Hello,

We build animatronic characters to order for film sets, exhibitions and university labs, and we need a right hand with its wrist and forearm. We expect to make about 20 a year. It is a premium product: reliable, lifelike movement comes before cost, but tooling has to make sense at that number.

The four fingers must close separately, from nearly straight to a fist, with at least 80° at each knuckle. The thumb must bend and also swing at least 80° across the palm. The wrist must tilt 30° and roll 40° each way. A finger should close in half a second, and the wrist should cross its range in 1.5 s. The hand must hold a 0.5 kg object wrapped in its fingers, in any attitude.

It should read as a large adult's hand: at most 250 mm from wrist joint to middle fingertip, and 320 mm from mounting face to wrist joint. The forearm must pass through a 120 mm round sleeve. Total mass is 2 kg at most. The fingers stay bare and mechanical, but we may add fingertip pads.

Our arms end in a flat face with four M5 screws on a 50 mm circle, a 20 mm pilot, and a 4 mm dowel on the same circle, midway between two screws. The power supply stands outside and gives 6 V and 150 W. Our controller sends one line per movement, with a pulse of 1 to 2 ms every 20 ms. Its stop button must cut the drive power.

Use is indoors and dry, in scenes of up to ten minutes. Our technicians must reach whatever wears by removing covers only.

We have the usual effects workshop: mills, lathes, welding, sheet and wire work, several kinds of 3D printing, silicone and urethane casting, laminating and painting. Outside suppliers do castings, mouldings, gears, springs, cutting, coatings and circuit boards.

Regards,
Workshop manager

## Design

**What the hand must do**

Four separate fingers, two thumb movements and two wrist movements make eight driven axes. Three loads set the sizes.

- **Grip.** If each finger presses with 8 N at 50 mm from its knuckle, it needs 0.4 N m. Four fingers then press with 32 N. With friction of 0.2 on both sides of the object they hold 12.8 N, against a weight of 4.9 N.
- **Tilt.** The object's centre lies about 85 mm from the tilt axis: 4.9 N × 0.085 m = 0.42 N m. The hand itself, estimated at 0.4 kg and 75 mm, adds 0.29 N m. Together that is 0.71 N m with the hand horizontal.
- **Blocked drives.** A finger can jam at any time, so ropes and frame must stand the servos' limit as well as the payload.

**Decisions**

1. **One servo closes a whole finger.** Driving every joint separately takes 17 servos. At 3 A each that is 51 A, or 306 W, against 150 W. Two crossed four-bar linkages therefore bend the outer joints as the knuckle turns. On the index finger, 90° at the knuckle takes the middle joint from 12° to about 110°. The price is that the joints cannot move separately.

2. **The digit servos live in the forearm.** A 3.5 N m servo measures 44 × 22 × 40 mm. Six laid flat cover 106 cm², and the palm's enclosing rectangle is only 91 cm². Their 450 g at 50 mm from the wrist would also add 0.22 N m to the tilt load. In the forearm they stand in two rows of three.

3. **Ropes pull both ways.** A return spring would work against every grip, so each servo drum pulls a closing and an opening half of one rope. The rope is 0.9 mm stainless and runs in 2 mm lined sheaths.
   - Torque is limited to two thirds of stall: 2.33 N m on the drum's 10 mm radius gives 233 N, a third of the rope's 710 N breaking load.
   - Sheath bends total 160 to 285°. With friction of 0.1, 0.61 to 0.76 of the pull arrives.
   - At a steady 1.3 N m the weakest finger keeps (1.3 × 0.62 − 0.10) × 0.845 = 0.60 N m, against 0.4 needed. The 0.10 is the idle half's drag.
   - Swaged sleeves hold the rope in hub and drum, so no screw crushes it. The hold of these 3 mm copper sleeves isn't shown: samples must stand the 233 N in a pull test, or the sleeves and their seats must be longer.
   - A spring at each adjuster takes up the idle half's slack with at most 10 N.

4. **Roll turns round the ropes.** A servo on the roll axis would block the way into the hand. The wrist instead turns on a hollow spindle in two 20 × 32 × 7 bearings, driven from the side by a 12-tooth pinion on a 39-tooth wheel.
   - The liner's 14.2 mm bore takes twelve sheaths and one servo lead.
   - The ratio of 3.25 turns 90° of roll into 293° at the servo, inside its 320°.
   - Steady torque is 1.3 × 0.9 × 3.25 = 3.8 N m. Hand and object, hanging to one side, need about 0.5 N m.

5. **The tilt servo sits in the palm.** A third row in the forearm would add the 60 mm row pitch and bring 286 mm to 346 mm, over the limit. One low-profile servo fits in the palm. Its 19 mm crank pushes a link against a ball on the part of the wrist that does not tilt. With the hand 30° back, where its range ends, the link passes on 0.88 of the torque, so a steady 1 N m gives 0.88 N m against 0.71. A 21 mm crank and a range of 35° would give 0.75 N m, only about 5% over the load. The price is 116 N in the link instead of 105 N. This is still the tightest torque margin in the design.

6. **A metal frame carries the pull, and the covers carry none.** Three working ropes load one row's adjuster bridge with 3 × 233 = 700 N. The bridges bear on the walls of an aluminium channel, so their screws do not take the pull. The channel runs from elbow plate to bulkhead. In the hand, a 3 mm spine plate joins yoke, knuckle mounts and thumb block, and the sheaths end on metal. Load-bearing shells lose, because the adjusters lie under them: with the shells off, the ropes would have no frame to pull on.

7. **Stops before wires.** Every driven axis has hard stops just past its commanded range: 1.5° at the knuckles and 2 to 3° at wrist and thumb swing. A wrong command then cannot overbend a sheath.

8. **Power that can be cut.** Seven servos at 3 A and one at 3.5 A stall at 24.5 A, or 147 W. The board has a 35 A relay, whose coil current returns through the controller's stop button, and a resettable fuse for each servo. Blocked servos fold back to steady torque after 3 s. Air enters by slots in the shells and leaves by windows in the bulkhead and the forearm's mouth. The palm servo has its own slots in the back cover.

**Making 20 a year**

- Digits, their forks and mounts, and thumb block: milled 7075-T6. Castings would need tools for 20 sets. The finger slots end in arcs, because a 32 mm slitting saw cuts them.
- Servo bed, bulkhead, retainer, servo cradle, wrist fork, yoke and elbow plate: milled 6061-T6.
- Spine, crank, bridges and socket panel: cut from plate, then drilled.
- Spindle and pinion: turned and hobbed. Coupling: turned and broached. Drums: milled and broached. Axles: turned stainless steel.
- Palm, back cover and collar: printed resin, for the sculpted surface without moulds.
- Shells, drum keepers, liner and grommet: printed PA12. The shells have a 1.6 mm wall and are painted.
- Link rod: bent from 3 mm stainless spring wire.
- Take-up springs and circuit board: made by suppliers.
- Bought: servos, bearings, bushes, pins, screws, adjusters, ferrules, clevis, ball link, sockets, rope, sheath and safety cord.

**From bench to finished hand**

1. Pin each finger's linkage, then fit the finger in its fork. It must fold freely.
2. String the thumb in its block. Screw yoke, tilt drive, thumb and fingers to the spine; dowels place all but the tilt drive.
3. Fit servos, drums and bridges to the bed.
4. Join elbow plate, bed and bulkhead with the roll drive. Add wrist fork and collar, and hang the hand on its two axles.
5. Fit the link. Lay the sheaths, swage the ropes and shut their ends in the drums.
6. Turn each adjuster out until its sheath just meets the seat's floor, then lock it.
7. Close palm, back cover and shells. The palm is open behind the thumb, so it lifts off with thumb, link and ropes in place.

**Check against the brief**

- Fingers separate, from nearly straight to a fist: met. Each has its own servo, and its middle joint opens to 12°.
- Knuckles 80°: met, 90°. Thumb bend: met, 75°. Thumb swing 80°: met, 90°.
- Wrist tilt 30° and roll 40° each way: met, 30° and 45°.
- Finger in 0.5 s: 0.25 s from the servo's unloaded speed; to be tested under load.
- Wrist in 1.5 s: about 1 s for 90° of roll and 0.5 s for 60° of tilt; to be tested under load.
- 0.5 kg in any attitude: to be tested. The grip has margin, and at full backward tilt the wrist has 0.17 N m to spare, or about 24%. The stiffness of the sheaths comes off that and has to be measured. If it takes more, the crank must be shorter still; the tilt then gets slower and the link's load rises.
- Wrist to fingertip 250 mm: met, about 226 mm.
- Mounting face to wrist 320 mm: met, 286 mm.
- Sleeve 120 mm: met, about 105 mm, with the plugs out. They go in from the side, so the sleeve needs an opening there.
- Mass 2 kg: estimated at 1.5 to 1.7 kg; to be weighed.
- Bare fingers, room for pads: met, with two 1.5 mm holes in each of the four fingertips and an open eye at the thumb's end.
- Arm face: met, with four M5 threads, pilot bore and dowel hole.
- 6 V, 150 W: met, but barely: 147 W if every servo stalls at full torque. The limit of two thirds keeps it near 100 W.
- Pulse control and stop button: to be tested on the finished board.
- Ten-minute scenes: to be tested for heat. There is no fan.
- Indoors and dry: met. Nothing is sealed.
- Wear reached by removing covers: met for ropes and sheaths, though a new rope needs new sleeves swaged on. Missed for bushes and pivot pins, which need the finger, thumb or roll drive taken apart. Missed for servos too: the bridges cover screws of the six on the bed, the spine covers two of the tilt servo's, and the roll servo is pinned to its pinion. Question to the workshop: may these be changed on the bench, while a spare finger goes in or, because ropes run through thumb and roll drive, a whole spare hand with its forearm?
- 20 a year: met, with no casting or moulding tools.
- Cost: not costed.

**Trade-offs and open points**

- Ropes bend over 15 rope diameters at the thumb post and 19 at the finger hubs, so they are wearing parts. How long they last is open: a loaded cycling test must set the interval for changing them.
- There are no brakes. The stop button also lets go of the pose and the object. The spine therefore has an eye that stands out of the hand's side, between thumb and index finger, for a safety cord tied to every object held.
   - The cord is elastic, 3 mm thick and 150 mm long, and pulls 20 to 30 N at half stretch. If 0.5 kg falls 0.3 m, twice the cord's length, it pulls with at most 40 N. That puts 370 N on each of the two M3 screws between spine and yoke.
   - A plain nylon cord that breaks at 1 kN and a fifth's stretch would jerk with about 320 N. Each screw would then take 3 kN, and a stainless M3 yields at about 2.3 kN.
   - The object can drop and bounce up to 280 mm below the eye, so that space must be kept clear. The cord may show on camera. Question to the workshop: can your scenes live with both? If not, the grip needs a lock that holds without power.
- There are no touch sensors, and no angle sensors at the joints themselves.
- The torque limits are settings in the servos and must be checked whenever one is replaced.
- The link's slot parts the palm's heel from the rest. A 9 mm pillar on the spine holds it, but it will still give a little.

In the model below, servos, bushes and pivot pins still can't be changed by removing covers only. The workshop's answers on them and on the safety cord hold up its release, and so do the tests of sleeves and rope life.

design.py (build123d, millimetres) builds the pieces and their assembly, and ends with product, the parts list, where each made piece names the folder of its shop programs. Its other words: bodies: what moves as one, the first standing still; joins: how the copies of a body hold; joints: a tree, each at 0 in the pose drawn; loops: pins that close a linkage; couples: gears, screws, belts and cables; cables: drawn only; order: each copy with the way it comes from, and how far; show: about six seconds of the product at work; stands: false if it is held, hung or bolted down; mounted: what a wall, door or bench holds; yearly: how many are made in a year; spec: the ratings, loads, sizes and flows of such a product; drives: what moves each axis; tools: tool points with their payload. Part 1 of 4:

FILE: design.py
"""Animatronic right hand: four link-coupled fingers and a thumb on tendons, a wrist that tilts and rolls, and a forearm with the servos."""

from functools import cache
from itertools import accumulate
from math import acos, asin, atan2, cos, degrees, dist, exp, hypot, pi, radians, sin, tan
from types import SimpleNamespace

from build123d import *


# ---------------------------------------------------------------- pose and ranges
ROLL, TILT = 14, 22
ROLL_RANGE, TILT_RANGE = 45, 30  # each way
CURL_RANGE, THUMB_CURL_RANGE, SWING_RANGE = 90, 75, (-70, 20)
OVERRUN, STOP_OVERRUN = 1.5, 2  # the hard stops of the knuckles, and of wrist and thumb swing, lie this far past the controller's range

# ---------------------------------------------------------------- digits
# A digit's frame: x along its pins, z toward the tip, y toward its back. Angles run from z toward the palm side.
BASE_LONG, BASE_SHORT, BASE_THUMB = 49, 42, 38
MIDDLE_LONG, MIDDLE_USUAL, MIDDLE_SHORT, THUMB_END = 42, 31, 26, 33
FINGER_TABLE = {  # knuckle x and z in the palm, fan, curl, base and middle segment, where the wire enters the palm
    "index": (17.5, 113.5, -2, 11, BASE_LONG, MIDDLE_USUAL, 17.5),
    "middle": (-8.5, 114, 12.5, 8, BASE_LONG, MIDDLE_LONG, 30),
    "ring": (-30.5, 96.5, 26, 8, BASE_LONG, MIDDLE_USUAL, 30),
    "little": (-47, 76, 35.5, 15, BASE_SHORT, MIDDLE_SHORT, 18.5),
}
HUB_R, HUB_HALF = 9, 6
SLOT_X = (-4.4, -0.6)  # the slot that holds link and middle segment
SHANK_X = 1  # the shank's face on the pulley side
GROOVE_X, GROOVE_W, GROOVE_R = 2.7, 1.2, 8
WIRE_D, SHEATH_D = 0.9, 2  # stainless rope 7 x 19, which breaks at 710 N; steel coil with a greased acetal liner
WIRE_HOLE, SHEATH_SEAT = 1.5, 2.2
WIRE_R = GROOVE_R + WIRE_D / 2
LUG_AT, LUG_R = 11, 2.75
SLEEVE_D, SLEEVE_L, SLEEVE_SEAT, SLEEVE_Y = 2, 3, 2.1, 1  # the wire's stop sleeve lies under the lug, on the wire's own radius
SET_SCREW_L, SET_TAP_DEEP, SET_DRILL_DEEP = 2.5, 3.7, 4.4
SAW_R = 16  # the slot's ends are a slitting saw's arcs
SLOT_FLOOR, SLOT_ROOF, HUB_WEB = -3.2, 2.7, -6
SLOT_BACK_SHORT, SLOT_PALM_FROM, THUMB_SAW = 26, 30, (15, 26, 12)  # where the saw stops
ANCHOR, EAR, HORN, TIP_EAR = (5.6, -40), (5.2, 40), (6.2, -42), (7.5, 74)  # pins of the two crossed four-bars: radius, angle
THUMB_EAR, THUMB_HORN = (5.2, 49), (10, -33)
STOP = (6.2, 125)
STOP_W, STOP_DEEP, SLOT_PLAY = 2.5, 2.6, 0.25
OPEN_MIDDLE, OPEN_TIP = 12, 2  # bend of the outer joints with the knuckle straight
PIN_D, ANCHOR_D, EAR_PIN_D, AXLE_D, BUSH_D, BUSH_L, SHOULDER_D, PLAY = 2, 2.5, 2.5, 4, 5.5, 6, 2.8, 0.05
THUMB_EYE_Y = -1
EAR_R, ANCHOR_EYE_R = 2.8, 3.2  # the eyes round ear pin and anchor pin
LINK_X, LAP_X = (-4.3, -0.7), (-3.1, 0.8)  # the faces of link and middle segment in the slot, and of the lap that carries the fingertip
LAP_L, ROOT_L, STEP_R = 8, 11, 1  # the middle segment steps across from its root to its lap, with a radius in both steps
EAR_SLOT_X, TONGUE_L = (-3.25, -1.75), 11  # the ear is forked round the link's tongue
EAR_SAW_R, EAR_SAW_AT, EYE_SAW_AT = 10, (7.4, 86), (11.5, 98)  # the saw goes in twice: its centre from the ear pin, and from the joint pin
TIP_T, TIP_W, TIP_L, TIP_Y = 4, 9.5, 22.5, -2.4
TIP_HOLES = (11, 16.5)
TIP_THREAD, TIP_SHOULDER_D = 2.5, 3.5  # the end joint turns on a DIN 923 M2.5
STRAP_T, STRAP_EYE_R = 1.5, 2.8  # its outer eye passes the end joint's screw head when the finger is straight
CHEEK_IN, CHEEK_OUT, BOSS_R, BOSS_X, NUT_X = 6.2, 8, 3.6, 9, -10.2
FORK_Y, FORK_BACK, FORK_TAIL, WEB_END = 6, 8, -29, -11.5
MOUNT_END, MOUNT_SCREW, MOUNT_SINK, MOUNT_DOWEL, DOWEL_DEEP = -14.5, -22, 4.6, (-3.5, -26), 5
HEEL_END, HEEL_LUG_W, HEEL_LUG_Y = -32.5, 6, -10.7  # the mount's heel takes the push of both sheaths
RETURN_SLOPE, RETURN_SEAT = 21, 3  # the opening wire passes through the mount on a tangent to its groove

THUMB_AT, THUMB_LEAN, THUMB_PITCH, THUMB_TWIST = (45.5, -15, 54.5), 35, 22, -36  # the swing post, at the knuckle's height
THUMB_OPEN = 28  # the open thumb lies back from its post
THUMB_FLOOR, THUMB_FOOT, THUMB_HALF = -11.5, -14.5, 7.6
THUMB_SLOPE, THUMB_SEAT = 17.5, 7  # the curling wires leave their sheaths on tangents to the groove
POST_X, POST_D, POST_BORE, POST_END = 1.5, 10, 7, -33.5  # the swing post is one piece with the fork
POST_DRUM_R, POST_DRUM_LOW, POST_WIRE_R, POST_GROOVE, NIPPLE_AT, NIPPLE_FLOOR = 7.5, -22.2, 6.8, -18.7, 50, 5
POST_SEAT, POST_BUSH_L, POST_FLANGE, POST_CLIP = 12, 9, 16, (9.6, 1.1)  # circlip DIN 471 10 x 1
BLOCK_TOP, BLOCK_LOW, BLOCK_R, BLOCK_WALL_TOP, BLOCK_WALL_X, BLOCK_RECESS_R = -22.5, -30.2, 7.8, -16.8, -5.5, 8.4
SWING_TANGENTS, SWING_REACH, SWING_SEAT = (-100, 110), 9.1, 3  # where the swing wires leave the post's drum, how far from there their seats begin
SWING_HOLE_DEEP = 6  # the swing wires' holes run right through the block's wall
TOOTH_AT, TOOTH_D, TOOTH_H, NOTCH_DEEP = (7.8, 185), 3, 2.1, 2  # the swing's stop: a tooth on the block, in a notch under the drum
BLOCK_LEFT, BLOCK_TAP_DEEP, BLOCK_SCREWS, BLOCK_DOWELS = -16.5, 6.6, ((-13, -21.5), (-2.5, -27)), ((-11.8, -27.8), (-8, -22))

# ---------------------------------------------------------------- palm
# The hand's frame: origin on the tilt axis, x toward the thumb, y toward the back, z toward the fingers.
PALM_OUTLINE = [(-22, 5), (-8, 5.5), (6, 6), (18, 7.5), (27, 10.5), (33.5, 15), (39, 23), (43, 32), (44, 40), (40.5, 51), (35.5, 63), (32.5, 78), (29.5, 94), (26.5, 99.5), (17, 101.5),
                (3, 101.5), (-8, 99), (-17.5, 96), (-22, 90), (-27, 80), (-34, 69), (-43, 61), (-48.5, 56.5), (-50.5, 51), (-49, 43), (-46, 34), (-41.5, 21), (-37, 12), (-30.5, 6.5)]
PALM_MIDDLE, PALM_FRONT, PALM_BACK, PALM_WALL = (-3, 52), 13.2, 17, 2
PALM_PADS = [(27, 34, 18, 6), (-33, 30, 15, 3.5), (-3, 14, 14, 1)]  # x, z, spread, height: ball of the thumb, heel, wrist
FRONT_RINGS = [(0.04, 1), (0.16, 1), (0.3, 1), (0.45, 1), (0.6, 1), (0.73, 0.99), (0.83, 0.94), (0.905, 0.82), (0.96, 0.6), (0.99, 0.31), (1, 0)]  # share of the outline, of the height
BACK_RINGS = [(0.997, 0.27), (0.98, 0.54), (0.945, 0.77), (0.88, 0.92), (0.78, 0.99), (0.65, 1), (0.5, 1)]
PALM_SCREWS, PALM_SEAT = ((-3, 66), (-8, 24.5)), -12.5
PILLAR_AT, PILLAR_D = (-30, 36), 9  # stands under the palm's heel, on the spine; one of the cover's screws passes through into it
INSERT, INSERT_SEAT = (3, 4, 6), (4.2, 7.5)  # the brass insert that is bonded into the pillar: thread, outside and length; its hole and depth
COVER_SCREWS, COVER_SEAT = (PILLAR_AT, (23, 68)), 14
COVER_VENT, COVER_VENT_X, COVER_VENT_Z = (2, 30), (-6, -1, 4, 9, 14), 48  # slots over the tilt servo
SLOT_HALF, SLOT_TOP, SLOT_CORNER, SKIRT_Y, SKIRT_TOP = 3.9, 57, 2.5, -8.3, 21  # the link's slot runs out at the palm's lower edge, and is long enough for the clevis at full tilt
PALM_WINDOW = (-12, 45, 8, 13)  # x, z, width, length
PALM_CREASE, CREASE_R, CREASE_DEEP = ((0, 15), (8, 20.5), (16, 25.5), (22, 29.5)), 1.5, 0.3
PALM_RIDGES, RIDGE_R, RIDGE_H = (((21, 92), (20, 81)), ((-12, 65), (-6.5, 56)), ((-32.5, 59.5), (-22, 52.5)), ((24, 45.5), (16.5, 40.5))), 3, 0.6  # low ridges that run out from where the wires go in
WIRE_SCOOPS = {"index": (-17.2, 1.6), "middle": (-32, 2.8), "ring": (-31, 1.8), "little": (-18.2, 1.6)}  # where the closing wire dives into the palm: z from the knuckle, radius
THUMB_RECESS, RECESS_FLOOR = (12.8, 14.3, 24), 1.5  # radius at its floor and at its top, height
GAP_Y, TONGUE_Y = -12, -9  # how far forward the gap behind the thumb reaches, and the back cover's tongue in it
THUMB_GAP = [(27.3, 50.5), (30.3, 45.5), (40, 34.3), (50, 34.3), (50, 62.5), (32, 62.5), (32, 59), (29, 55)]  # open to the parting line, so that the palm lifts off past the thumb
SPINE_Y, SPINE_T = FORK_BACK, 3
SPINE_OUTLINE = [(-17, 3), (17, 3), (17, 14), (24, 21), (24, 36), (36, 36), (36, 48), (28, 66), (24, 95), (-11, 96), (-16, 84), (-22.5, 80.5), (-29.5, 67), (-40, 58), (-33, 24), (-17, 14)]
CORD_EYE, CORD_EYE_R, CORD_EYE_D = (37, 78), 5, 4.5  # a tab of the spine, for the safety cord; it stands out of the hand's side between thumb and index finger
TILT_SERVO_AT = (0.5, 4, 38)  # under its ears
CRANK_R, CRANK_T, CRANK_DOWN = 19, 2.5, 24
CRADLE_X, CRADLE_FRONT, CRADLE_POST, CRADLE_FOOT_T, CRADLE_FEET = (-8, -2), -11, 7, 6, ((-12.5, 24.2), (-5, 80))

# ---------------------------------------------------------------- wrist
WRIST_Z = 286
YOKE_HALF, YOKE_FRONT, YOKE_TOP, ARCH_R, ARCH_Z = 17.5, -6.5, 13, 14.5, -10
YOKE_SCREWS, YOKE_DOWELS = ((-13.7, 9.5), (13.7, 9.5)), ((-13.7, 5.3), (13.7, 5.3))
YOKE_WAY, YOKE_WAY_Y, GROMMET_WALL = (22.2, 10.2, 4.1), 0.5, 0.8
YOKE_R, YOKE_LEDGE, AXLE_SINK, END_FLOAT = 11.7, 2.8, 1.2, 0.1
DOWEL_D, DOWEL_L = 3, 8  # the frame's dowels, and the tilt's stop pins
TILT_STOP, TILT_SLOT_DEEP = (10.6, -139), 2.2  # a pin in each cheek runs in a slot of the yoke: radius, angle
ROLL_STOP, ROLL_STOP_L, ROLL_NOTCH = (22.8, 146), 14, 3  # a pin under the fork runs in a notch of the gear guard
WRIST_CHEEK_X, WRIST_CHEEK_R = (18, 23), 10
FORK_BASE_Z, FORK_BASE_R, FORK_BASE_HALF = (-23, -15), 25.5, 16
WRIST_BEARING, WRIST_FLANGE, WRIST_SEAT = (6, 13, 5), (15, 1.1), 12.99  # F686ZZ in an N7 seat
BALL_AT, BALL_D = (-9.5, -27.5, -16.7), 6
EYE_R, EYE_W, EYE_TO_ROD, NOTCH_W = 4.1, 2.6, 4.5, 10  # the ball link's eye, and the collar's notch for it
STUD_RISE, STUD_NECK, STUD_D, STUD_SPOT, STUD_SINK = 11, 3.4, 6, 6.5, 0.7  # the stud stands nearly square to the middle of the link's swing, which takes at most 25 degrees of the ball's 30
CLEVIS_L, ROD_D, ROD_STRAIGHT, ROD_BEND_R, ROD_IN = 19, 3, 24, 15, 6
COLLAR_RINGS = [(-23, 28.5, 25), (-21.8, 30.3, 26.8), (-19, 31.5, 28), (-16, 31.5, 28), (-13.2, 30.8, 27.2), (-12, 29.5, 25.8)]  # z, half width, half depth
COLLAR_SCREW, COLLAR_HOLE = (16, -18), (1.5, -21)
COLLAR_PLAY = 0.3

# ---------------------------------------------------------------- forearm
MOUTH_Z, SHELL_WALL, SEAM, SEAM_CORNER = 260, 1.6, 0.6, 2
SHELL_ROWS = [(50.5, 0), (52, 50), (52, 100), (49, 160), (46, 200), (43.8, 230), (41.5, MOUTH_Z)]  # radius, z
SHELL_SCREW_X, SHELL_SCREW_Z, SHELL_SEAT, TAB_Y, TAB_T = -8.5, 243.5, 41.2, 35.5, 3
FOOT_SEAT, FOOT_X, FOOT_DEEP = 49.6, 47, 7.6
MODULE, PINION_TEETH, WHEEL_TEETH, SHIFT, BACKLASH = 1, 12, 39, 0.3, 0.1
PINION_TURN, PINION_Z, WHEEL_Z = 34, (250.2, 257.5), (251, 257.5)
STEM_D, STEM_LOW, STEM_PIN_Z, PINION_SEAT = 8, 220, 223.5, 10
SPINDLE_D, SPINDLE_BORE, SPINDLE_SHOULDER, SPINDLE_LOW, NECK_R, NECK_BOLTS, SPIGOT_D = 20.01, 16, 23.4, 230, 16, 12.5, 19
ROLL_BEARING, SHOULDER_BORE = (20, 32, 7), 29  # 6804, on k5 and in H7
BULKHEAD_Z, BULKHEAD_R, BULKHEAD_HUB_R = (231.5, 239, 247), 40.3, 19
BULKHEAD_WINDOWS, WINDOW_R, WINDOW_W = ((45, 54), (98, 135)), 29, 11  # warm air leaves through them; from and to what angle
RETAINER_R, RETAINER_T, RETAINER_BOLTS, RETAINER_LOBE = 24, 2, 18.8, (-23.5, -12, 6.5)
GUARD_R, GUARD_H, GUARD_GAP_R = 21.6, 12.5, 8.3  # the retainer's wall round the wheel, open at the pinion
ROLL_SERVO_TURN, STANDOFF_L, COUPLING_D, COUPLING_H = 172, 35, 14, 13.7
BED_T, BED_HALF, BED_LEG, BED_FOOT_X, BED_WEB_Z = 4, 39, 8, 35, (49, 176)
WALL_X, WALL_Y, STOP_Y, STOP_L, FOOT_H, FOOT_BOLTS_Y = 36.2, 19.5, 23.5, 12, 11, (2.5, 18.5)  # the bed's side walls, the lower bridge's abutments on them, and their feet
BED_TAPER_Z, BED_TOP_X, HEAD_H, HEAD_BOLTS_Y = 192, 31, 12, (2, 15)  # the walls lean in, and end in blocks under the bulkhead
COLUMN, ROW_Z, ROW_LIFT = 24, (130, 70), (0, 7)  # upper and lower row; the lower one stands on pads, so that its wires pass over the upper drums
DRUM_R, DRUM_H, DRUM_WIRE_R, DRUM_GROOVE = 11.7, 4.2, 10, 1.7
DRUM_NOTCH, DRUM_NOTCH_W, DRUM_NOTCH_R = 14, 3.4, 9  # two notches take the wire's stop sleeves: their angle each way, width, and the centre of their round end
KEEPER_T, KEEPER_W, KEEPER_LIP_R, KEEPER_PLAY = 1, 11.2, 8, 0.2  # the clip that shuts both notches
KEEPER_TOOTH = (9.6, 1.35, 3.95)  # its teeth reach in to this x, between these y
LEAD_NOTCH = (4.6, 6)  # lets each servo's grommet and lead through the bed: width, and depth from the case
BRIDGE_T, BRIDGE_RISE, BRIDGE_BELLY, BRIDGE_SCREW, BRIDGE_NOTCH = 6, 33.5, (14, 28), (36.2, 37.5), 10.5  # one bridge for each row; heights are from the drums' axes
BOSS_FACE, BOSS_L, BOSS_TAP_DEEP = 33.4, 4, 8  # the walls swell inward under the bridges' screws
SPLAY, WIRE_SPAN = 6, 40  # a drum's two wires lean together, so that the adjusters stand 12 apart, each in line with its wire
ADJUSTER_L, ADJUSTER_OUT, ADJUSTER_HEAD, ADJUSTER_SEAT = 10, 4, 7, 6  # thread, how much of it stands out of the bridge, head, and the sheath's seat in it
SPRING_WIRE, SPRING_D, SPRING_COILS, SPRING_FREE, SPRING_FITTED = 0.45, 3.4, 9, 12, 6.5  # 1.8 N/mm: 10 N with the sheath on its seat's floor, 4 N with 3.3 of slack taken up
SHEATH_COLLAR = (3.6, 2.5)  # crimped on the sheath, for the spring to push on
VENT, VENT_ANGLES, VENT_Z = (3, 36), (14, 23, 32, 41), (72, 122)  # slots in the shells' backs
ELBOW_R, ELBOW_T, ELBOW_PAD, LUG_T, LUG_TOP, LUG_SCREW_Z = 48.6, 2, 8, 7.5, 11, 7
ELBOW_PCD, ELBOW_PILOT, ELBOW_DOWEL = 50, 20, 4  # four M5, a pilot bore and a dowel hole for the arm that carries it
PANEL_Y, PANEL_T, PANEL_HALF, PANEL_TOP, PANEL_SCREW_X, PANEL_LUG_T = 34.5, 2, 27.5, 39, 22, 6
POWER_AT, SIGNAL_AT = (-12.5, 24), (14, 24)
BOARD_X, BOARD_Y, BOARD_T, BOARD_CORNER = 30, (-41, 16), 1.6, 8
BOARD_HOLES = ((-22, -36.5), (22, -36.5), (-22, 12), (22, 12))
BOARD_PLUGS = {"servo": (0, -23.6, 17.6), "signal": (0, -36.5, 9.8), "plus": (-8.9, -7.9, 24), "minus": (-16.1, -7.9, 24)}  # x, y, and height with the plug in
HEADER_PITCH, HEADER_ROWS = 14.4, 6  # the servos' headers stand back to back in two rows of four, so that each plug's latch lies outside

# Servos: case length, width, top above and bottom below the ears' underside, output from the end, length over the ears, hole pitch, hole, face that the load sits on
SERVO = SimpleNamespace(length=44, width=22, up=10, down=30, axis=11, ears=57, holes=50, hole=3.4, seat=11.8)
LOW_SERVO = SimpleNamespace(length=40.5, width=20, up=9.5, down=16.5, axis=10, ears=54.5, holes=49.5, hole=2.9, seat=15)
EAR_T, EAR_W, EAR_ACROSS, HORN_R, HORN_T, HORN_BOLTS = 2.5, 18, 10, 10, 2.5, 7
LEAD_GROMMET, LEAD_UP = (2, 4, 4), 4  # where the lead leaves the case's end, so far above its bottom
SPLINE_TEETH, SPLINE_D, SPLINE_ROOT, SPLINE_L, SPLINE_PLAY = 25, 5.9, 5.3, 4, 0.01  # the 25T spline of hobby servos

LEAD_IN, PIN_LEAD_IN, PRESS, BUSH_PRESS = 0.3, 0.2, 0.02, 0.05  # chamfer at the mouths of seats, and of pins' holes; interference of ferrules, and of plastic bushes
DOWEL_OVER = 0.005  # a stock dowel pin, m6, is 0.002 to 0.008 over its size; its hole is reamed H7
RELIEF = {3: 1, 4: 1.2}  # the groove behind a turned thread
UP = (Align.CENTER, Align.CENTER, Align.MIN)
DOWN = (Align.CENTER, Align.CENTER, Align.MAX)


# ---------------------------------------------------------------- geometry
def polar(radius, angle):
    """y and z of a pin in a digit's frame."""
    return -radius * sin(radians(angle)), radius * cos(radians(angle))


def around(radius, angle):
    return radius * cos(radians(angle)), radius * sin(radians(angle))


def side(x):
    """The sketch plane (y, z) at x; it faces +x."""
    return Plane.YZ.offset(x)


def front(y):
    """The sketch plane (x, z) at y; it faces -y."""
    return Plane.XZ.offset(-y)


def aim(at, way):
    """The place of a screw, pin or hole: its origin, and the way that its head looks."""
    return Plane(origin=at, z_dir=way).location


def belt(*wheels):
    """The face inside a belt laid anticlockwise round circles (u, v, radius); radius 0 is a corner, a negative one a hollow."""
    normals = [atan2(b[1] - a[1], b[0] - a[0]) - pi / 2 + asin((a[2] - b[2]) / dist(a[:2], b[:2])) for a, b in zip(wheels, wheels[1:] + wheels[:1])]
    rim = lambda wheel, normal: (wheel[0] + wheel[2] * cos(normal), wheel[1] + wheel[2] * sin(normal))
    with BuildSketch() as face:
        with BuildLine():
            for k, wheel in enumerate(wheels):
                enter, leave = normals[k - 1], normals[k]
                sweep = (leave - enter) % (2 * pi) if wheel[2] > 0 else -((enter - leave) % (2 * pi))
                if wheel[2]:
                    ThreePointArc(rim(wheel, enter), rim(wheel, enter + sweep / 2), rim(wheel, leave))
                Line(rim(wheel, leave), rim(wheels[(k + 1) % len(wheels)], leave))
        make_face()
    return face.sketch


def arc_slot(radius, start, end, width):
    """A curved slot about the knuckle, between two digit angles."""
    with BuildSketch() as slot:
        with BuildLine(mode=Mode.PRIVATE) as line:
            CenterArc((0, 0), radius, 90 + start, end - start)
        SlotArc(line.edges()[0], width)
    return slot.sketch


def brick(x, y, z):
    """A box between two values on each axis."""
    return Solid.make_box(x[1] - x[0], y[1] - y[0], z[1] - z[0], Plane((x[0], y[0], z[0])))


def lead_in_hole(d, depth=None):
    """A seat whose mouth is chamfered."""
    CounterSinkHole(d / 2, d / 2 + LEAD_IN, depth, counter_sink_angle=90)


def pin_hole(d, depth=None):
    """A reamed hole with a lead-in for its pin."""
    CounterSinkHole(d / 2, d / 2 + PIN_LEAD_IN, depth, counter_sink_angle=90)


def involute_gear(teeth, shift):
    """A spur gear's face, with a tooth on +x."""
    pitch_r = MODULE * teeth / 2
    base_r, root_r, tip_r = pitch_r * cos(radians(20)), pitch_r + MODULE * (shift - 1.25), pitch_r + MODULE * (shift + 1)
    involute = lambda r: tan(acos(base_r / r)) - acos(base_r / r)
    half = lambda r: degrees((MODULE * (pi / 2 + 2 * shift * tan(radians(20))) - BACKLASH) / (2 * pitch_r) + involute(pitch_r) - involute(max(r, base_r)))
    start_r = max(root_r, base_r)
    radii = [start_r + (tip_r - start_r) * k / 4 for k in range(5)]
    with BuildSketch() as face:
        with BuildLine():
            for k in range(teeth):
                middle, step = 360 * k / teeth, 360 / teeth
                for way in (-1, 1):
                    Spline([around(r, middle + way * half(r)) for r in radii])
                    if root_r < base_r:
                        Line(around(root_r, middle + way * half(root_r)), around(base_r, middle + way * half(root_r)))
                ThreePointArc(around(tip_r, middle - half(tip_r)), around(tip_r, middle), around(tip_r, middle + half(tip_r)))
                ThreePointArc(around(root_r, middle + half(root_r)), around(root_r, middle + step / 2), around(root_r, middle + step - half(root_r)))
        make_face()
    return face.sketch


def spline_corners(play=0):
    return [around((SPLINE_ROOT if k % 2 else SPLINE_D) / 2 + play, 180 * k / SPLINE_TEETH) for k in range(2 * SPLINE_TEETH)]


def link_length(anchor, segment, ear, bend):
    """A crossed link's length, from its anchor to the next segment's ear at the given bend."""
    y, z = polar(ear[0], ear[1] + bend)
    return round(dist(polar(*anchor), (y, segment + z)), 1)


def four_bar(anchor, segment, ear, link):
    """The next segment's bend and the link's angle, both measured from this segment."""
    y, z = polar(*anchor)
    reach = hypot(y, z - segment)
    ear_angle = degrees(atan2(-y, z - segment)) % 360 - degrees(acos((reach**2 + ear[0] ** 2 - link**2) / (2 * reach * ear[0])))
    ear_y, ear_z = polar(ear[0], ear_angle)
    return ear_angle - ear[1], degrees(atan2(y - ear_y, segment + ear_z - z))


def inner_link_length(base):
    return link_length(ANCHOR, base, EAR, OPEN_MIDDLE)


def strap_length(middle):
    return link_length((HORN[0], HORN[1] - OPEN_MIDDLE), middle, TIP_EAR, OPEN_TIP)


def ear_holes(servo):
    middle = servo.axis - servo.length / 2
    return [(middle + along * servo.holes / 2, across * EAR_ACROSS / 2) for along in (-1, 1) for across in (-1, 1)]


# ---------------------------------------------------------------- frames
WRIST = Pos(0, 0, WRIST_Z) * Rot(0, 0, -ROLL)
HAND = WRIST * Rot(-TILT, 0, 0)


def digit(name, in_hand, curl, base, middle, entry=0):
    """The places of a digit's pieces at its curl."""
    d = SimpleNamespace(name=name, in_hand=in_hand, curl=curl, base_l=base, middle_l=middle, entry=entry, knuckle=HAND * in_hand)
    d.base = d.knuckle * Rot(curl, 0, 0)
    anchor, ear = (ANCHOR[0], ANCHOR[1] - curl), THUMB_EAR if name == "thumb" else EAR
    d.bend, slope = four_bar(anchor, base, ear, inner_link_length(base))
    d.link = d.base * Pos(0, *polar(*anchor)) * Rot(slope, 0, 0)
    d.middle = d.base * Pos(0, 0, base) * Rot(d.bend, 0, 0)
    d.ear = d.middle * Pos(0, *polar(*ear))
    if name != "thumb":
        horn = (HORN[0], HORN[1] - d.bend)
        d.tip_bend, slope = four_bar(horn, middle, TIP_EAR, strap_length(middle))
        d.strap = d.middle * Pos(0, *polar(*horn)) * Rot(slope, 0, 0)
        d.tip = d.middle * Pos(0, 0, middle) * Rot(d.tip_bend, 0, 0)
        d.tip_ear = d.tip * Pos(0, *polar(*TIP_EAR))
    return d


FINGERS = [digit(name, Pos(x, 0, z) * Rot(0, -fan, 0), *rest) for name, (x, z, fan, *rest) in FINGER_TABLE.items()]
INDEX, MIDDLE, RING, LITTLE = FINGERS
BLOCK = Pos(*THUMB_AT) * Rot(0, THUMB_LEAN, 0) * Rot(THUMB_PITCH, 0, 0)  # in the hand
POST = BLOCK * Rot(0, 0, THUMB_TWIST)
THUMB_FORK = POST * Pos(-POST_X, 0, 0)
THUMB = digit("thumb", THUMB_FORK * Rot(-THUMB_OPEN, 0, 0), 0, BASE_THUMB, THUMB_END)
DIGITS = [*FINGERS, THUMB]
BLOCK_FOOT = Plane(origin=(0, (SPINE_Y - THUMB_AT[1]) / cos(radians(THUMB_PITCH)), 0), x_dir=(1, 0, 0), z_dir=(0, cos(radians(THUMB_PITCH)), -sin(radians(THUMB_PITCH))))  # the spine's face, seen from the block
BLOCK_BOLTS, BLOCK_PINS = ([(x, BLOCK_FOOT.origin.Y + z * tan(radians(THUMB_PITCH)), z) for x, z in spots] for spots in (BLOCK_SCREWS, BLOCK_DOWELS))
NIPPLE = Rot(0, 0, NIPPLE_AT) * Plane(origin=(NIPPLE_FLOOR, 0, POST_GROOVE), x_dir=(0, 1, 0), z_dir=(1, 0, 0)).location
SWING_SEATS = [Rot(0, 0, angle) * aim((POST_WIRE_R, way * SWING_REACH, POST_GROOVE), (0, way, 0)) for angle, way in zip(SWING_TANGENTS, (-1, 1))]

TILT_SERVO = Plane(origin=TILT_SERVO_AT, x_dir=(0, 0, -1), z_dir=(-1, 0, 0)).location  # in the hand
CRANK = TILT_SERVO * Pos(0, 0, LOW_SERVO.seat) * Rot(0, 0, 90 - CRANK_DOWN)
CRANK_PIN = (HAND * CRANK * Pos(CRANK_R, 0, CRANK_T / 2)).position
SLOT_AT = TILT_SERVO_AT[0] - LOW_SERVO.seat - CRANK_T / 2
STUD = aim(BALL_AT, (0, -cos(radians(STUD_RISE)), sin(radians(STUD_RISE))))  # in the wrist
STUD_REACH = round((-BALL_AT[1] - FORK_BASE_HALF) / cos(radians(STUD_RISE)) + STUD_SINK, 1)
BALL = WRIST * STUD
ACROSS = Plane(WRIST).x_dir
LINK_OFFSET = (BALL.position - CRANK_PIN).dot(ACROSS)
LINK_DROP = BALL.position - CRANK_PIN - ACROSS * LINK_OFFSET
CLEVIS = Plane(origin=CRANK_PIN, x_dir=ACROSS, z_dir=-LINK_DROP).location
ROD_BEND = degrees(atan2(LINK_OFFSET, LINK_DROP.length - ROD_STRAIGHT))
SOCKET = CLEVIS * Pos(LINK_OFFSET, 0, -LINK_DROP.length) * Rot(0, -ROD_BEND, 0)
ROD_LOWER = hypot(LINK_OFFSET, LINK_DROP.length - ROD_STRAIGHT) - EYE_TO_ROD  # from the bend to the floor of the socket's thread

PINION_AT = around(MODULE * (PINION_TEETH + WHEEL_TEETH) / 2, -90 - PINION_TURN)
WHEEL_PHASE = (-90 - PINION_TURN + ROLL) % (360 / WHEEL_TEETH)  # a tooth of the wheel points at the pinion
PINION = Pos(*PINION_AT, 0) * Rot(0, 0, -90 - PINION_TURN + 180 / PINION_TEETH)
ROLL_SERVO = Pos(*PINION_AT, BULKHEAD_Z[1] - STANDOFF_L - EAR_T) * Rot(0, 0, ROLL_SERVO_TURN)
COUPLING = PINION * Pos(0, 0, ROLL_SERVO.position.Z + SERVO.seat)
CROSS_PIN = aim((0, 0, STEM_PIN_Z - COUPLING.position.Z), (1, 0, 0))  # in the coupling
STANDOFFS = [tuple((ROLL_SERVO * Pos(x, y)).position)[:2] for x, y in ear_holes(SERVO)]
RETAINER_SCREWS = [around(RETAINER_BOLTS, a) for a in (-60, 10, 90, 185)]
NECK_SCREWS, NECK_DOWEL = [around(NECK_BOLTS, a) for a in (0, 90, 180, 270)], around(NECK_BOLTS, 45)
SHELL_HOLES = [Rot(0, 0, turn) * aim((SHELL_SCREW_X, -TAB_Y, SHELL_SCREW_Z), (0, -1, 0)) for turn in (0, 180)]

TENDON_DRIVES = {"little": (-1, 1), "ring": (-1, 0), "swing": (0, 1), "middle": (0, 0), "index": (1, 1), "thumb": (1, 0)}  # column and row on the bed
BED_SERVOS = {name: Plane(origin=(column * COLUMN, BED_T / 2 + ROW_LIFT[row], ROW_Z[row]), x_dir=(0, 0, -1), z_dir=(0, 1, 0)).location for name, (column, row) in TENDON_DRIVES.items()}
DRUM_RATIO, SWING_RATIO, ROLL_RATIO = WIRE_R / DRUM_WIRE_R, POST_WIRE_R / DRUM_WIRE_R, WHEEL_TEETH / PINION_TEETH
DRUM_TURNS = {"swing": -SWING_RATIO * sum(SWING_RANGE) / 2, "thumb": DRUM_RATIO * THUMB_CURL_RANGE / 2, **{f.name: DRUM_RATIO * (CURL_RANGE / 2 - f.curl) for f in FINGERS}}  # at mid travel both ends of a wire have the same wrap
DRUMS = {name: place * Pos(0, 0, SERVO.seat) * Rot(0, 0, DRUM_TURNS[name]) for name, place in BED_SERVOS.items()}
DRUM_SLEEVES = [Rot(0, 0, way * DRUM_NOTCH) * aim((DRUM_WIRE_R, way * DRUM_NOTCH_W / 2, DRUM_GROOVE), (0, -way, 0)) for way in (1, -1)]  # closing and opening end
WIRE_Y = [BED_T / 2 + lift + SERVO.seat + DRUM_GROOVE for lift in ROW_LIFT]
BRIDGES = [front(y + BRIDGE_T / 2).location * Pos(0, z) for y, z in zip(WIRE_Y, ROW_Z)]
BRIDGE_TAPS = [Pos(column * COLUMN, 0, BRIDGE_T / 2) * Rot(0, 0, way * SPLAY) * aim((way * DRUM_WIRE_R, WIRE_SPAN, 0), (0, 1, 0)) for column in (-1, 0, 1) for way in (-1, 1)]  # in a bridge
ADJUSTERS = [bridge * tap for bridge in BRIDGES for tap in BRIDGE_TAPS]
SPRING_AT = ADJUSTER_OUT + ADJUSTER_HEAD
PANEL_PLACES = [aim((x, PANEL_Y, z), (0, 1, 0)) for x, z in (POWER_AT, SIGNAL_AT)]


# ---------------------------------------------------------------- digits
HUB_SLEEVE = aim((GROOVE_X, SLEEVE_Y - SLEEVE_L / 2, WIRE_R), (0, 1, 0))
TONGUE_X = (EAR_SLOT_X[0] + PLAY, EAR_SLOT_X[1] - PLAY)
TIP_FACE, TIP_SHOULDER = LAP_X[0] - PLAY, round(LAP_X[1] - LAP_X[0] + 2 * PLAY, 1)


def saw_cuts(length):
    """The slitting saw's centre lines (y, z to y, z): from the back, from the palm side, and the shallow cut in the hub."""
    back_to, palm_from, run_on = THUMB_SAW if length == BASE_THUMB else (length - SLOT_BACK_SHORT, SLOT_PALM_FROM, 0)
    return [((SLOT_FLOOR + SAW_R, -HUB_R), (SLOT_FLOOR + SAW_R, back_to)),
            ((SLOT_ROOF - SAW_R, palm_from), (SLOT_ROOF - SAW_R, length + run_on)),
            ((HUB_WEB - SAW_R, -HUB_R), (HUB_WEB - SAW_R, HUB_R))]


def curl_range(length):
    return THUMB_CURL_RANGE if length == BASE_THUMB else CURL_RANGE


def anchor_slot(length):
    """The anchor pin, which both cheeks carry, meets its ends: they are the knuckle's stops."""
    margin = OVERRUN - degrees(SLOT_PLAY / ANCHOR[0])
    return arc_slot(ANCHOR[0], ANCHOR[1] - curl_range(length) - margin, ANCHOR[1] + margin, ANCHOR_D + 2 * SLOT_PLAY)


def base_segment(length, horn, horn_r, horn_hole):
    horn_y, horn_z = polar(*horn)
    with BuildPart() as segment:
        with BuildSketch(side(-HUB_HALF)) as profile:
            add(belt((-0.3, 0, 3.8), (18.4, length - 7, -14), (horn_y, length + horn_z, horn_r), (-0.8, length - 2, 5.2)))
            Circle(HUB_R)
            fillet(profile.vertices().filter_by(lambda v: abs(hypot(v.X, v.Y) - HUB_R) < 0.01 and v.Y > 1), 7)
        extrude(amount=HUB_HALF + SHANK_X)
        with BuildSketch(side(SHANK_X)) as lug:
            add(belt((0, 0, LUG_R), (0, LUG_AT, LUG_R)))
            Circle(HUB_R)
            fillet(lug.vertices().filter_by(lambda v: abs(hypot(v.X, v.Y) - HUB_R) < 0.01 and v.Y > 1), 2.2)
        extrude(amount=HUB_HALF - SHANK_X)
        with BuildSketch(side(GROOVE_X - GROOVE_W / 2)):  # the wire's groove runs on under the lug
            Circle(LUG_AT + 2 * LUG_R)
            Circle(GROOVE_R, mode=Mode.SUBTRACT)
        extrude(amount=GROOVE_W, mode=Mode.SUBTRACT)
        for start, end in saw_cuts(length):
            extrude(side(SLOT_X[0]) * belt((*start, SAW_R), (*end, SAW_R)), SLOT_X[1] - SLOT_X[0], mode=Mode.SUBTRACT)
        extrude(side(-HUB_HALF) * anchor_slot(length), 2 * HUB_HALF, mode=Mode.SUBTRACT)
        extrude(side(HUB_HALF) * arc_slot(STOP[0], STOP[1] - curl_range(length) - OVERRUN, STOP[1] + OVERRUN, STOP_W), -STOP_DEEP, mode=Mode.SUBTRACT)  # a second stop, just behind the first
        with Locations(side(HUB_HALF)):
            lead_in_hole(BUSH_D, BUSH_L)
            Hole(AXLE_D / 2 + PLAY)
            with Locations((SLEEVE_Y, WIRE_R)):
                Cylinder(2.5 / 2, SET_TAP_DEEP, align=DOWN, mode=Mode.SUBTRACT)  # M2.5
                Cylinder(2.05 / 2, SET_DRILL_DEEP, align=DOWN, mode=Mode.SUBTRACT)
            with Locations((horn_y, length + horn_z)):
                Hole(horn_hole / 2)
        with Locations(side(SHANK_X) * Pos(0, length)):
            pin_hole(PIN_D)
        with Locations(HUB_SLEEVE):  # the closing wire pulls the sleeve onto this seat's floor; the set screw holds it against the opening wire
            Cylinder(SLEEVE_SEAT / 2, HUB_R, align=UP, mode=Mode.SUBTRACT)
    return segment.part


@cache
def make_base_segment():
    return base_segment(BASE_LONG, HORN, 2.6, 2)  # M2 in the horn


@cache
def make_short_base_segment():
    return base_segment(BASE_SHORT, HORN, 2.6, 2)


@cache
def make_thumb_base_segment():
    return base_segment(BASE_THUMB, THUMB_HORN, 3, SHOULDER_D)  # its eye stays empty


def ear_saw(ear):
    """y and z of the centres of the saw that forks an ear."""
    return tuple(a + b for a, b in zip(ear, polar(*EAR_SAW_AT))), polar(*EYE_SAW_AT)


def end_eye_d(thumb):
    return (SHOULDER_D if thumb else TIP_SHOULDER_D) + PLAY


def middle_segment(length, thumb=False):
    ear = polar(*THUMB_EAR if thumb else EAR)
    eye = (THUMB_EYE_Y, length, 3.7) if thumb else (0, length, 2.9)
    neck = (-0.9, 2.3) if thumb else (-1.4, 2.2)
    with BuildPart() as segment:
        with BuildSketch(side(LINK_X[0])) as profile:
            add(belt((-0.15, 0, 2.4), (neck[1], length, 0), (neck[0], length, 0), *([] if thumb else [(neck[0] - 15.1, length - 7, -15)]), (*ear, EAR_R)))
            with Locations(eye[:2]):
                Circle(eye[2])
            fillet(profile.vertices().filter_by(lambda v: length - 5 < v.Y < length - 0.3), 3.2)
        extrude(amount=(LINK_X if thumb else LAP_X)[1] - LINK_X[0])
        with BuildSketch(side(EAR_SLOT_X[0])):  # the ear carries its pin on both sides of the link
            with Locations(*ear_saw(ear)):
                Circle(EAR_SAW_R)
        extrude(amount=EAR_SLOT_X[1] - EAR_SLOT_X[0], mode=Mode.SUBTRACT)
        if not thumb:
            with BuildSketch(front(0)):  # room for the fingertip, and for the base segment's cheek
                with Locations((LAP_X[0], length)):
                    RectangleRounded(6, 2 * LAP_L, STEP_R, align=(Align.MAX, Align.CENTER))
                with Locations((LINK_X[1], 0)):
                    RectangleRounded(6, 2 * ROOT_L, STEP_R, align=(Align.MIN, Align.CENTER))
            extrude(amount=10, both=True, mode=Mode.SUBTRACT)
        with Locations(aim((LINK_X[0], *ear), (-1, 0, 0))):
            pin_hole(EAR_PIN_D)
        with Locations(side(0)):
            Hole((PIN_D + PLAY) / 2)
            with Locations(eye[:2]):
                Hole(end_eye_d(thumb) / 2)
    return segment.part


@cache
def make_middle_segment():
    return middle_segment(MIDDLE_USUAL)


@cache
def make_long_middle_segment():
    return middle_segment(MIDDLE_LONG)


@cache
def make_short_middle_segment():
    return middle_segment(MIDDLE_SHORT)


@cache
def make_thumb_end_segment():
    return middle_segment(THUMB_END, thumb=True)


@cache
def make_fingertip():
    ear, face = polar(*TIP_EAR), TIP_FACE
    with BuildPart() as tip:
        extrude(side(face - TIP_T) * belt((0, 0, 2.9), (TIP_Y, TIP_L - TIP_W / 2, TIP_W / 2), (TIP_Y - TIP_W / 2 - 1.9, 7, -2.2), (*ear, 2.6)), TIP_T)
        with BuildSketch(side(face)):  # barrel that reaches across to the strap
            with Locations(ear):
                Circle(2.6)
        extrude(amount=SHANK_X - face)
        with Locations(side(0)):
            Hole(TIP_THREAD / 2)  # M2.5
            with Locations(ear):
                Hole(2 / 2)  # M2
            with Locations(*[(TIP_Y, z) for z in TIP_HOLES]):
                Hole(1.5 / 2)  # for a pad or a skin
    return tip.part


def inner_link(base):
    length = inner_link_length(base)
    with BuildPart() as link:
        with BuildSketch(side(LINK_X[0])) as profile:
            with Locations((0, length / 2)):
                Rectangle(2.8, length)
            Circle(2.5)
            with Locations((0, length)):
                Circle(2.4)
            fillet(profile.vertices().filter_by(lambda v: 1 < v.Y < length - 1), 3.2)
        extrude(amount=LINK_X[1] - LINK_X[0])
        for x, way in zip(TONGUE_X, (-1, 1)):
            with BuildSketch(side(x)):
                with Locations((0, length)):
                    Rectangle(10, 2 * TONGUE_L)
            extrude(amount=way * 2, mode=Mode.SUBTRACT)
        with Locations(side(LINK_X[1])):
            pin_hole(ANCHOR_D + PLAY)
            with Locations((0, length)):
                Hole((EAR_PIN_D + PLAY) / 2)
    return link.part


@cache
def make_inner_link():
    return inner_link(BASE_LONG)


@cache
def make_short_inner_link():
    return inner_link(BASE_SHORT)


@cache
def make_thumb_inner_link():
    return inner_link(BASE_THUMB)


def strap(middle):
    """The outer link, from the base segment's horn to the fingertip's barrel. It lies flat, along x."""
    length = strap_length(middle)
    with BuildPart() as link:
        extrude(belt((0, 0, STRAP_EYE_R), (length * 0.3, -32, -30), (length, 0, STRAP_EYE_R), (length * 0.3, 32, -30)), STRAP_T)
        with Locations((0, 0), (length, 0)):
            Hole((SHOULDER_D + PLAY) / 2)
    return link.part


@cache
def make_strap():
    return strap(MIDDLE_USUAL)


@cache
def make_long_strap():
    return strap(MIDDLE_LONG)


@cache
def make_short_strap():
    return strap(MIDDLE_SHORT)


def cheeks(outline, turn):
    """A fork's blank: its outline between the cheeks' outer faces, the axle's bosses, and the holes for axle, anchor pin and stop screw."""
    with BuildPart() as fork:
        extrude(side(-CHEEK_OUT) * outline, 2 * CHEEK_OUT)
        with BuildSketch(side(NUT_X)):
            Circle(BOSS_R)
        extrude(amount=BOSS_X - NUT_X)
        with Locations(side(0)):
            Cylinder(AXLE_D / 2, 2 * BOSS_X, align=UP, mode=Mode.SUBTRACT)
            Hole(3 / 2)  # M3
            with Locations(polar(STOP[0], STOP[1] + turn)):
                Cylinder(2 / 2, 2 * BOSS_X, align=UP, mode=Mode.SUBTRACT)  # M2
        with Locations(side(CHEEK_OUT) * Pos(*polar(ANCHOR[0], ANCHOR[1] + turn))):
            pin_hole(ANCHOR_D)
    return fork.part


@cache
def make_knuckle_fork():
    outline = belt((-FORK_Y, FORK_TAIL, 0), (FORK_BACK, FORK_TAIL, 0), (FORK_BACK - 10, -9, 10), (*polar(*ANCHOR), ANCHOR_EYE_R), (0, 0, 4.2), (*polar(*STOP), 2.6), (-FORK_Y - 6, -10.5, -6))
    with BuildPart() as fork:
        add(cheeks(outline, 0))
        with BuildSketch(front(FORK_Y)):  # the channel for the mount
            Rectangle(2 * CHEEK_IN, -3 * FORK_TAIL)
        extrude(amount=3 * FORK_Y, mode=Mode.SUBTRACT)
        with BuildSketch(front(FORK_BACK)):  # room for the hub
            with Locations((0, 0)):
                RectangleRounded(2 * CHEEK_IN, -2 * WEB_END, 2.2)
        extrude(amount=FORK_BACK - FORK_Y, mode=Mode.SUBTRACT)
        with Locations(front(FORK_Y)):
            with Locations((0, MOUNT_SCREW)):
                Hole(3.2 / 2)
            with Locations(MOUNT_DOWEL):
                Hole((PIN_D + PLAY) / 2)
    return fork.part


def wire_way(slope, z, way=1):
    """The place at height z on a tangent to the knuckle's groove, on the back (1) or the palm side (-1). It looks away from the knuckle."""
    return aim((GROOVE_X, way * (WIRE_R + z * sin(radians(slope))) / cos(radians(slope)), z), (0, -way * sin(radians(slope)), -cos(radians(slope))))


RETURN_WAY = wire_way(RETURN_SLOPE, HEEL_END)
FERRULE = Pos(GROOVE_X, -WIRE_R, HEEL_END)


@cache
def make_knuckle_mount():
    with BuildPart() as mount:
        with BuildSketch(front(FORK_Y)):
            with Locations((0, (HEEL_END + MOUNT_END) / 2)):
                Rectangle(2 * CHEEK_IN - 0.1, MOUNT_END - HEEL_END)
        extrude(amount=2 * FORK_Y)
        add(brick((-CHEEK_IN, CHEEK_IN), (0, FORK_Y), (HEEL_END, FORK_TAIL)), mode=Mode.SUBTRACT)
        with BuildSketch(front(-FORK_Y)):  # lug for the closing wire's ferrule
            with Locations((GROOVE_X, (HEEL_END + FORK_TAIL) / 2)):
                RectangleRounded(HEEL_LUG_W, FORK_TAIL - HEEL_END, 0.5)
        extrude(amount=-HEEL_LUG_Y - FORK_Y)
        with Locations(FERRULE):
            Cylinder(SHEATH_D / 2, FORK_TAIL - HEEL_END, align=UP, mode=Mode.SUBTRACT)
        with Locations(front(-FORK_Y) * Pos(0, MOUNT_SCREW)):
            CounterSinkHole(3 / 2, MOUNT_SINK / 2, counter_sink_angle=90)  # M3
        with Locations(aim((MOUNT_DOWEL[0], FORK_Y, MOUNT_DOWEL[1]), (0, 1, 0))):
            Hole((PIN_D + PLAY) / 2, DOWEL_DEEP)
        with Locations(RETURN_WAY):  # the opening wire, and the seat of its sheath
            Cylinder(WIRE_HOLE / 2, 21, align=DOWN, mode=Mode.SUBTRACT)
            Cylinder(SHEATH_SEAT / 2, 2 * RETURN_SEAT, mode=Mode.SUBTRACT)
    return mount.part


KNUCKLE_AXLE = ((7, 1.2), (AXLE_D - 0.03, BOSS_X + CHEEK_IN + PLAY), (3, -NUT_X - CHEEK_IN))  # diameter and length of head, shank and thread
AXLE_SLOT = (1, 0.6)


def axle(head, shank, screw):
    """A slotted shoulder screw; the head's underside is at z = 0."""
    relief = RELIEF[screw[0]]
    with BuildPart() as pin:
        Cylinder(head[0] / 2, head[1], align=UP)
        Cylinder(shank[0] / 2, shank[1], align=DOWN)
        with Locations((0, 0, -shank[1] - relief)):
            Cylinder(0.75 * screw[0] / 2, relief, align=UP)
            Cylinder(screw[0] / 2, screw[1] - relief, align=DOWN)
        rims = pin.edges().filter_by(GeomType.CIRCLE).sort_by(Axis.Z)
        chamfer([rims[0], rims[-1]], LEAD_IN)
        with Locations((0, 0, head[1])):
            Box(2 * head[0], AXLE_SLOT[0], AXLE_SLOT[1], align=DOWN, mode=Mode.SUBTRACT)
    return pin.part


@cache
def make_knuckle_axle():
    """Its shoulder bears on the far cheek."""
    return axle(*KNUCKLE_AXLE)


THUMB_WAYS = [wire_way(THUMB_SLOPE, BLOCK_TOP, way) for way in (-1, 1)]
POST_CLIP_Z = POST_DRUM_LOW - POST_BUSH_L - PLAY - POST_CLIP[1]

def thumb_outline():
    anchor, stop = polar(ANCHOR[0], ANCHOR[1] - THUMB_OPEN), polar(STOP[0], STOP[1] - THUMB_OPEN)
    return belt((-THUMB_HALF, THUMB_FOOT, 0), (THUMB_HALF, THUMB_FOOT, 0), (*anchor, ANCHOR_EYE_R), (0, 0, 4.4), (*stop, 2.6))


def swing_notch():
    """About the post's axis; the block's tooth meets its ends."""
    at = TOOTH_AT[1] - THUMB_TWIST - 90
    return arc_slot(TOOTH_AT[0], at - SWING_RANGE[1] - STOP_OVERRUN, at - SWING_RANGE[0] + STOP_OVERRUN, TOOTH_D + 0.2)


@cache
def make_thumb_fork():
    with BuildPart() as post:  # hollow, so that the curling sheaths pass on the swing axis
        with Locations((0, 0, THUMB_FOOT)):
            Cylinder(POST_DRUM_R, THUMB_FOOT - POST_DRUM_LOW, align=DOWN)
            Cylinder((POST_D - 0.03) / 2, THUMB_FOOT - POST_END, align=DOWN)
        for z, inner, width in ((POST_GROOVE - GROOVE_W / 2, POST_WIRE_R - WIRE_D / 2, GROOVE_W), (POST_CLIP_Z, POST_CLIP[0] / 2, POST_CLIP[1])):  # for the swing wire and the circlip
            with BuildSketch(Plane.XY.offset(z)):
                Circle(2 * POST_DRUM_R)
                Circle(inner, mode=Mode.SUBTRACT)
            extrude(amount=width, mode=Mode.SUBTRACT)
        extrude(Pos(0, 0, POST_DRUM_LOW) * swing_notch(), NOTCH_DEEP, mode=Mode.SUBTRACT)
        with Locations(aim((0, 0, POST_END), (0, 0, -1))):
            lead_in_hole(POST_BORE, BLOCK_TOP - POST_END)
        with Locations(NIPPLE):  # the swing wire's pull keeps its nipple in this hole
            Cylinder(SLEEVE_SEAT / 2, POST_DRUM_R, align=UP, mode=Mode.SUBTRACT)
    with BuildPart() as fork:
        add(cheeks(thumb_outline(), -THUMB_OPEN))
        with Locations((0, 0, THUMB_FLOOR)):
            Box(2 * CHEEK_IN, 30, 30, align=UP, mode=Mode.SUBTRACT)
        add(Pos(POST_X, 0, 0) * post.part)
        with Locations(*THUMB_WAYS):  # the two wires, and the seats of their sheaths
            Cylinder(WIRE_HOLE / 2, 13, align=DOWN, mode=Mode.SUBTRACT)
            Cylinder(SHEATH_SEAT / 2, 2 * THUMB_SEAT, mode=Mode.SUBTRACT)
    return fork.part


def block_outline():
    """Its hollow side lies square to both swing wires."""
    half = (360 - SWING_TANGENTS[1] + SWING_TANGENTS[0]) / 2
    focus = around(POST_WIRE_R / cos(radians(half)), SWING_TANGENTS[1] + half)
    hollow = POST_WIRE_R * tan(radians(half)) - SWING_REACH
    with BuildSketch() as outline:
        add(belt((-12, -6.9, 0), (0, 0, BLOCK_R), (0.5, 19, 0), (BLOCK_LEFT, 19, 0), (BLOCK_LEFT, 8, 0), (-13, 6, 0)))
        with Locations(focus):
            Circle(hollow, mode=Mode.SUBTRACT)
    return outline.sketch


def block_recess(tooth):
    """What the block's wall leaves free for the post's drum."""
    with BuildSketch() as recess:
        Circle(BLOCK_RECESS_R)
        with Locations((BLOCK_WALL_X, 0)):
            Rectangle(30, 60, align=(Align.MIN, Align.CENTER))
        if tooth:
            with Locations(around(*TOOTH_AT)):
                Circle(TOOTH_D / 2, mode=Mode.SUBTRACT)
            fillet(recess.vertices().filter_by(lambda v: dist((v.X, v.Y), around(*TOOTH_AT)) < TOOTH_D and hypot(v.X, v.Y) > BLOCK_RECESS_R - 0.01), 1.1)
    return recess.sketch


@cache
def make_thumb_block():
    # Carries the post's bush, and stops the swing and its sheaths
    with BuildPart() as block:
        extrude(Pos(0, 0, BLOCK_LOW) * block_outline(), BLOCK_WALL_TOP - BLOCK_LOW)
        extrude(Pos(0, 0, BLOCK_TOP + TOOTH_H) * block_recess(tooth=False), 10, mode=Mode.SUBTRACT)
        extrude(Pos(0, 0, BLOCK_TOP) * block_recess(tooth=True), TOOTH_H, mode=Mode.SUBTRACT)
        split(bisect_by=BLOCK_FOOT, keep=Keep.BOTTOM)
        with Locations(aim((0, 0, BLOCK_LOW), (0, 0, -1))):
            lead_in_hole(POST_SEAT, BLOCK_TOP - BLOCK_LOW)
        with Locations(*[aim(at, BLOCK_FOOT.z_dir) for at in BLOCK_BOLTS]):
            Hole(3 / 2, BLOCK_TAP_DEEP)  # M3
        with Locations(*[aim(at, BLOCK_FOOT.z_dir) for at in BLOCK_PINS]):
            Hole((PIN_D + PLAY) / 2, DOWEL_DEEP)
        with Locations(*SWING_SEATS):
            Hole(WIRE_HOLE / 2, SWING_HOLE_DEEP)
            Hole(SHEATH_SEAT / 2, SWING_SEAT)
    return block.part


# ---------------------------------------------------------------- palm
@cache
def palm_body(wall=0):
    """The sculpted palm, lofted through rings from its front to its back; with a wall, the room inside."""
    cx, cz = PALM_MIDDLE
    outline = []
    for before, (x, z), after in zip(PALM_OUTLINE[-1:] + PALM_OUTLINE, PALM_OUTLINE, PALM_OUTLINE[1:] + PALM_OUTLINE[:1]):
        run = dist(before, after)
        outline.append((x - wall * (after[1] - before[1]) / run, z + wall * (after[0] - before[0]) / run))
    steps = [0, *accumulate(dist(a, b) for a, b in zip(PALM_OUTLINE, PALM_OUTLINE[1:] + PALM_OUTLINE[:1]))]
    height = lambda x, z: PALM_FRONT - wall + sum(h * exp(-((x - px) ** 2 + (z - pz) ** 2) / spread**2) for px, pz, spread, h in PALM_PADS)
    rings = []
    for k, (share, rise) in enumerate(FRONT_RINGS + BACK_RINGS):
        points = [(cx + share * (x - cx), cz + share * (z - cz)) for x, z in outline]
        depth = lambda x, z: rise * (PALM_BACK - wall) if k >= len(FRONT_RINGS) else -rise * (height(x, z) if k else height(cx, cz))
        rings.append(Wire([Edge.make_spline([Vector(x, depth(x, z), z) for x, z in points], periodic=True, parameters=steps)]))
    return Solid.make_loft(rings)


def heel_room(finger):
    """What the palm leaves free for a mount's heel, its ferrule and the closing wire. The wire's slit is open to the back, so that the palm lifts off."""
    rooms = [((-CHEEK_IN - 0.3, CHEEK_IN + 0.3), -FORK_Y - 0.3, (HEEL_END - 0.4, FORK_TAIL)),
             ((GROOVE_X - HEEL_LUG_W / 2 - 0.3, GROOVE_X + HEEL_LUG_W / 2 + 0.3), HEEL_LUG_Y - 0.3, (HEEL_END - 4.5, FORK_TAIL + 0.3)),
             ((GROOVE_X - 1.3, GROOVE_X + 1.3), -WIRE_R - 1.3, (FORK_TAIL, 0))]
    return [finger.in_hand * brick(x, (y, 0), z) for x, y, z in rooms]


def wrist_room():
    """What both covers leave free for the yoke and the wrist's cheeks."""
    yoke = brick((-YOKE_HALF - 0.3, YOKE_HALF + 0.3), (YOKE_FRONT - 0.3, SPINE_Y + SPINE_T + 2.3), (0, YOKE_TOP + 0.3))
    clear = WRIST_CHEEK_R + 0.8
    return [yoke, *(extrude(side(way * (YOKE_HALF - 0.2)) * belt((0, 0, clear), (20, 0, clear)), way * 8.3) for way in (-1, 1))]


def knuckle_room(finger, back):
    """What the covers leave free for a fork; the middle and ring fingers' mounts lie open."""
    half, opening = CHEEK_OUT + 0.3, -finger.entry + 0.7
    return [finger.in_hand * brick((-half, half), (-FORK_Y - 0.3, back), (FORK_TAIL - 0.3, 0)), finger.in_hand * brick((-half, half), (-20, 0), (opening, 0))]


def on_palm(x, z):
    """The point of the palm's front there."""
    return min((point for point, _ in palm_body().find_intersection_points(Axis((x, 0, z), (0, -1, 0)))), key=lambda point: point.Y)


@cache
def palm_shell():
    """The hollow hand with the thumb's recess, before it is parted into palm and back cover."""
    low, high, height = THUMB_RECESS
    with BuildPart() as inside:  # skirts, seats and bosses, cut from the room inside
        add(palm_body(PALM_WALL))
        for finger in FINGERS:
            add(finger.in_hand * brick((-CHEEK_OUT - 1.7, CHEEK_OUT + 1.7), (-20, -FORK_Y + 0.5), (-finger.entry - 1, 0)), mode=Mode.SUBTRACT)
        with Locations(*[front(CRADLE_FRONT) * Pos(x, z) for x, z in PALM_SCREWS]):
            Cylinder(5.5, 10, align=UP, mode=Mode.SUBTRACT)
        with Locations(*[front(SPINE_Y + SPINE_T) * Pos(x, z) for x, z in COVER_SCREWS]):
            Cylinder(4.2, 10, align=DOWN, mode=Mode.SUBTRACT)
        add(brick((SLOT_AT - SLOT_HALF - 1.6, SLOT_AT + SLOT_HALF + 1.6), (-20, SKIRT_Y), (0, SKIRT_TOP)), mode=Mode.SUBTRACT)
        with Locations(POST * Pos(0, 0, THUMB_FOOT - 0.5 - RECESS_FLOOR)):
            Cylinder(low + 2.2, 30, align=UP, mode=Mode.SUBTRACT)
    with BuildPart() as shell:
        add(palm_body())
        for head, tail in PALM_RIDGES:
            start, end = on_palm(*head) + (0, RIDGE_R - RIDGE_H, 0), on_palm(*tail) + (0, RIDGE_R + 0.2, 0)
            with Locations(aim(start, end - start)):
                Sphere(RIDGE_R)
                Cylinder(RIDGE_R, (end - start).length, align=UP)
        add(inside.part, mode=Mode.SUBTRACT)
        with Locations(POST * Pos(0, 0, THUMB_FOOT - 0.5)):
            Cone(low, high, height, align=UP, mode=Mode.SUBTRACT)
            Cylinder(POST_DRUM_R + 0.8, 2 * (THUMB_FOOT - BLOCK_TOP), mode=Mode.SUBTRACT)
    return shell.part


PILLAR = aim((PILLAR_AT[0], SPINE_Y, PILLAR_AT[1]), (0, 1, 0))
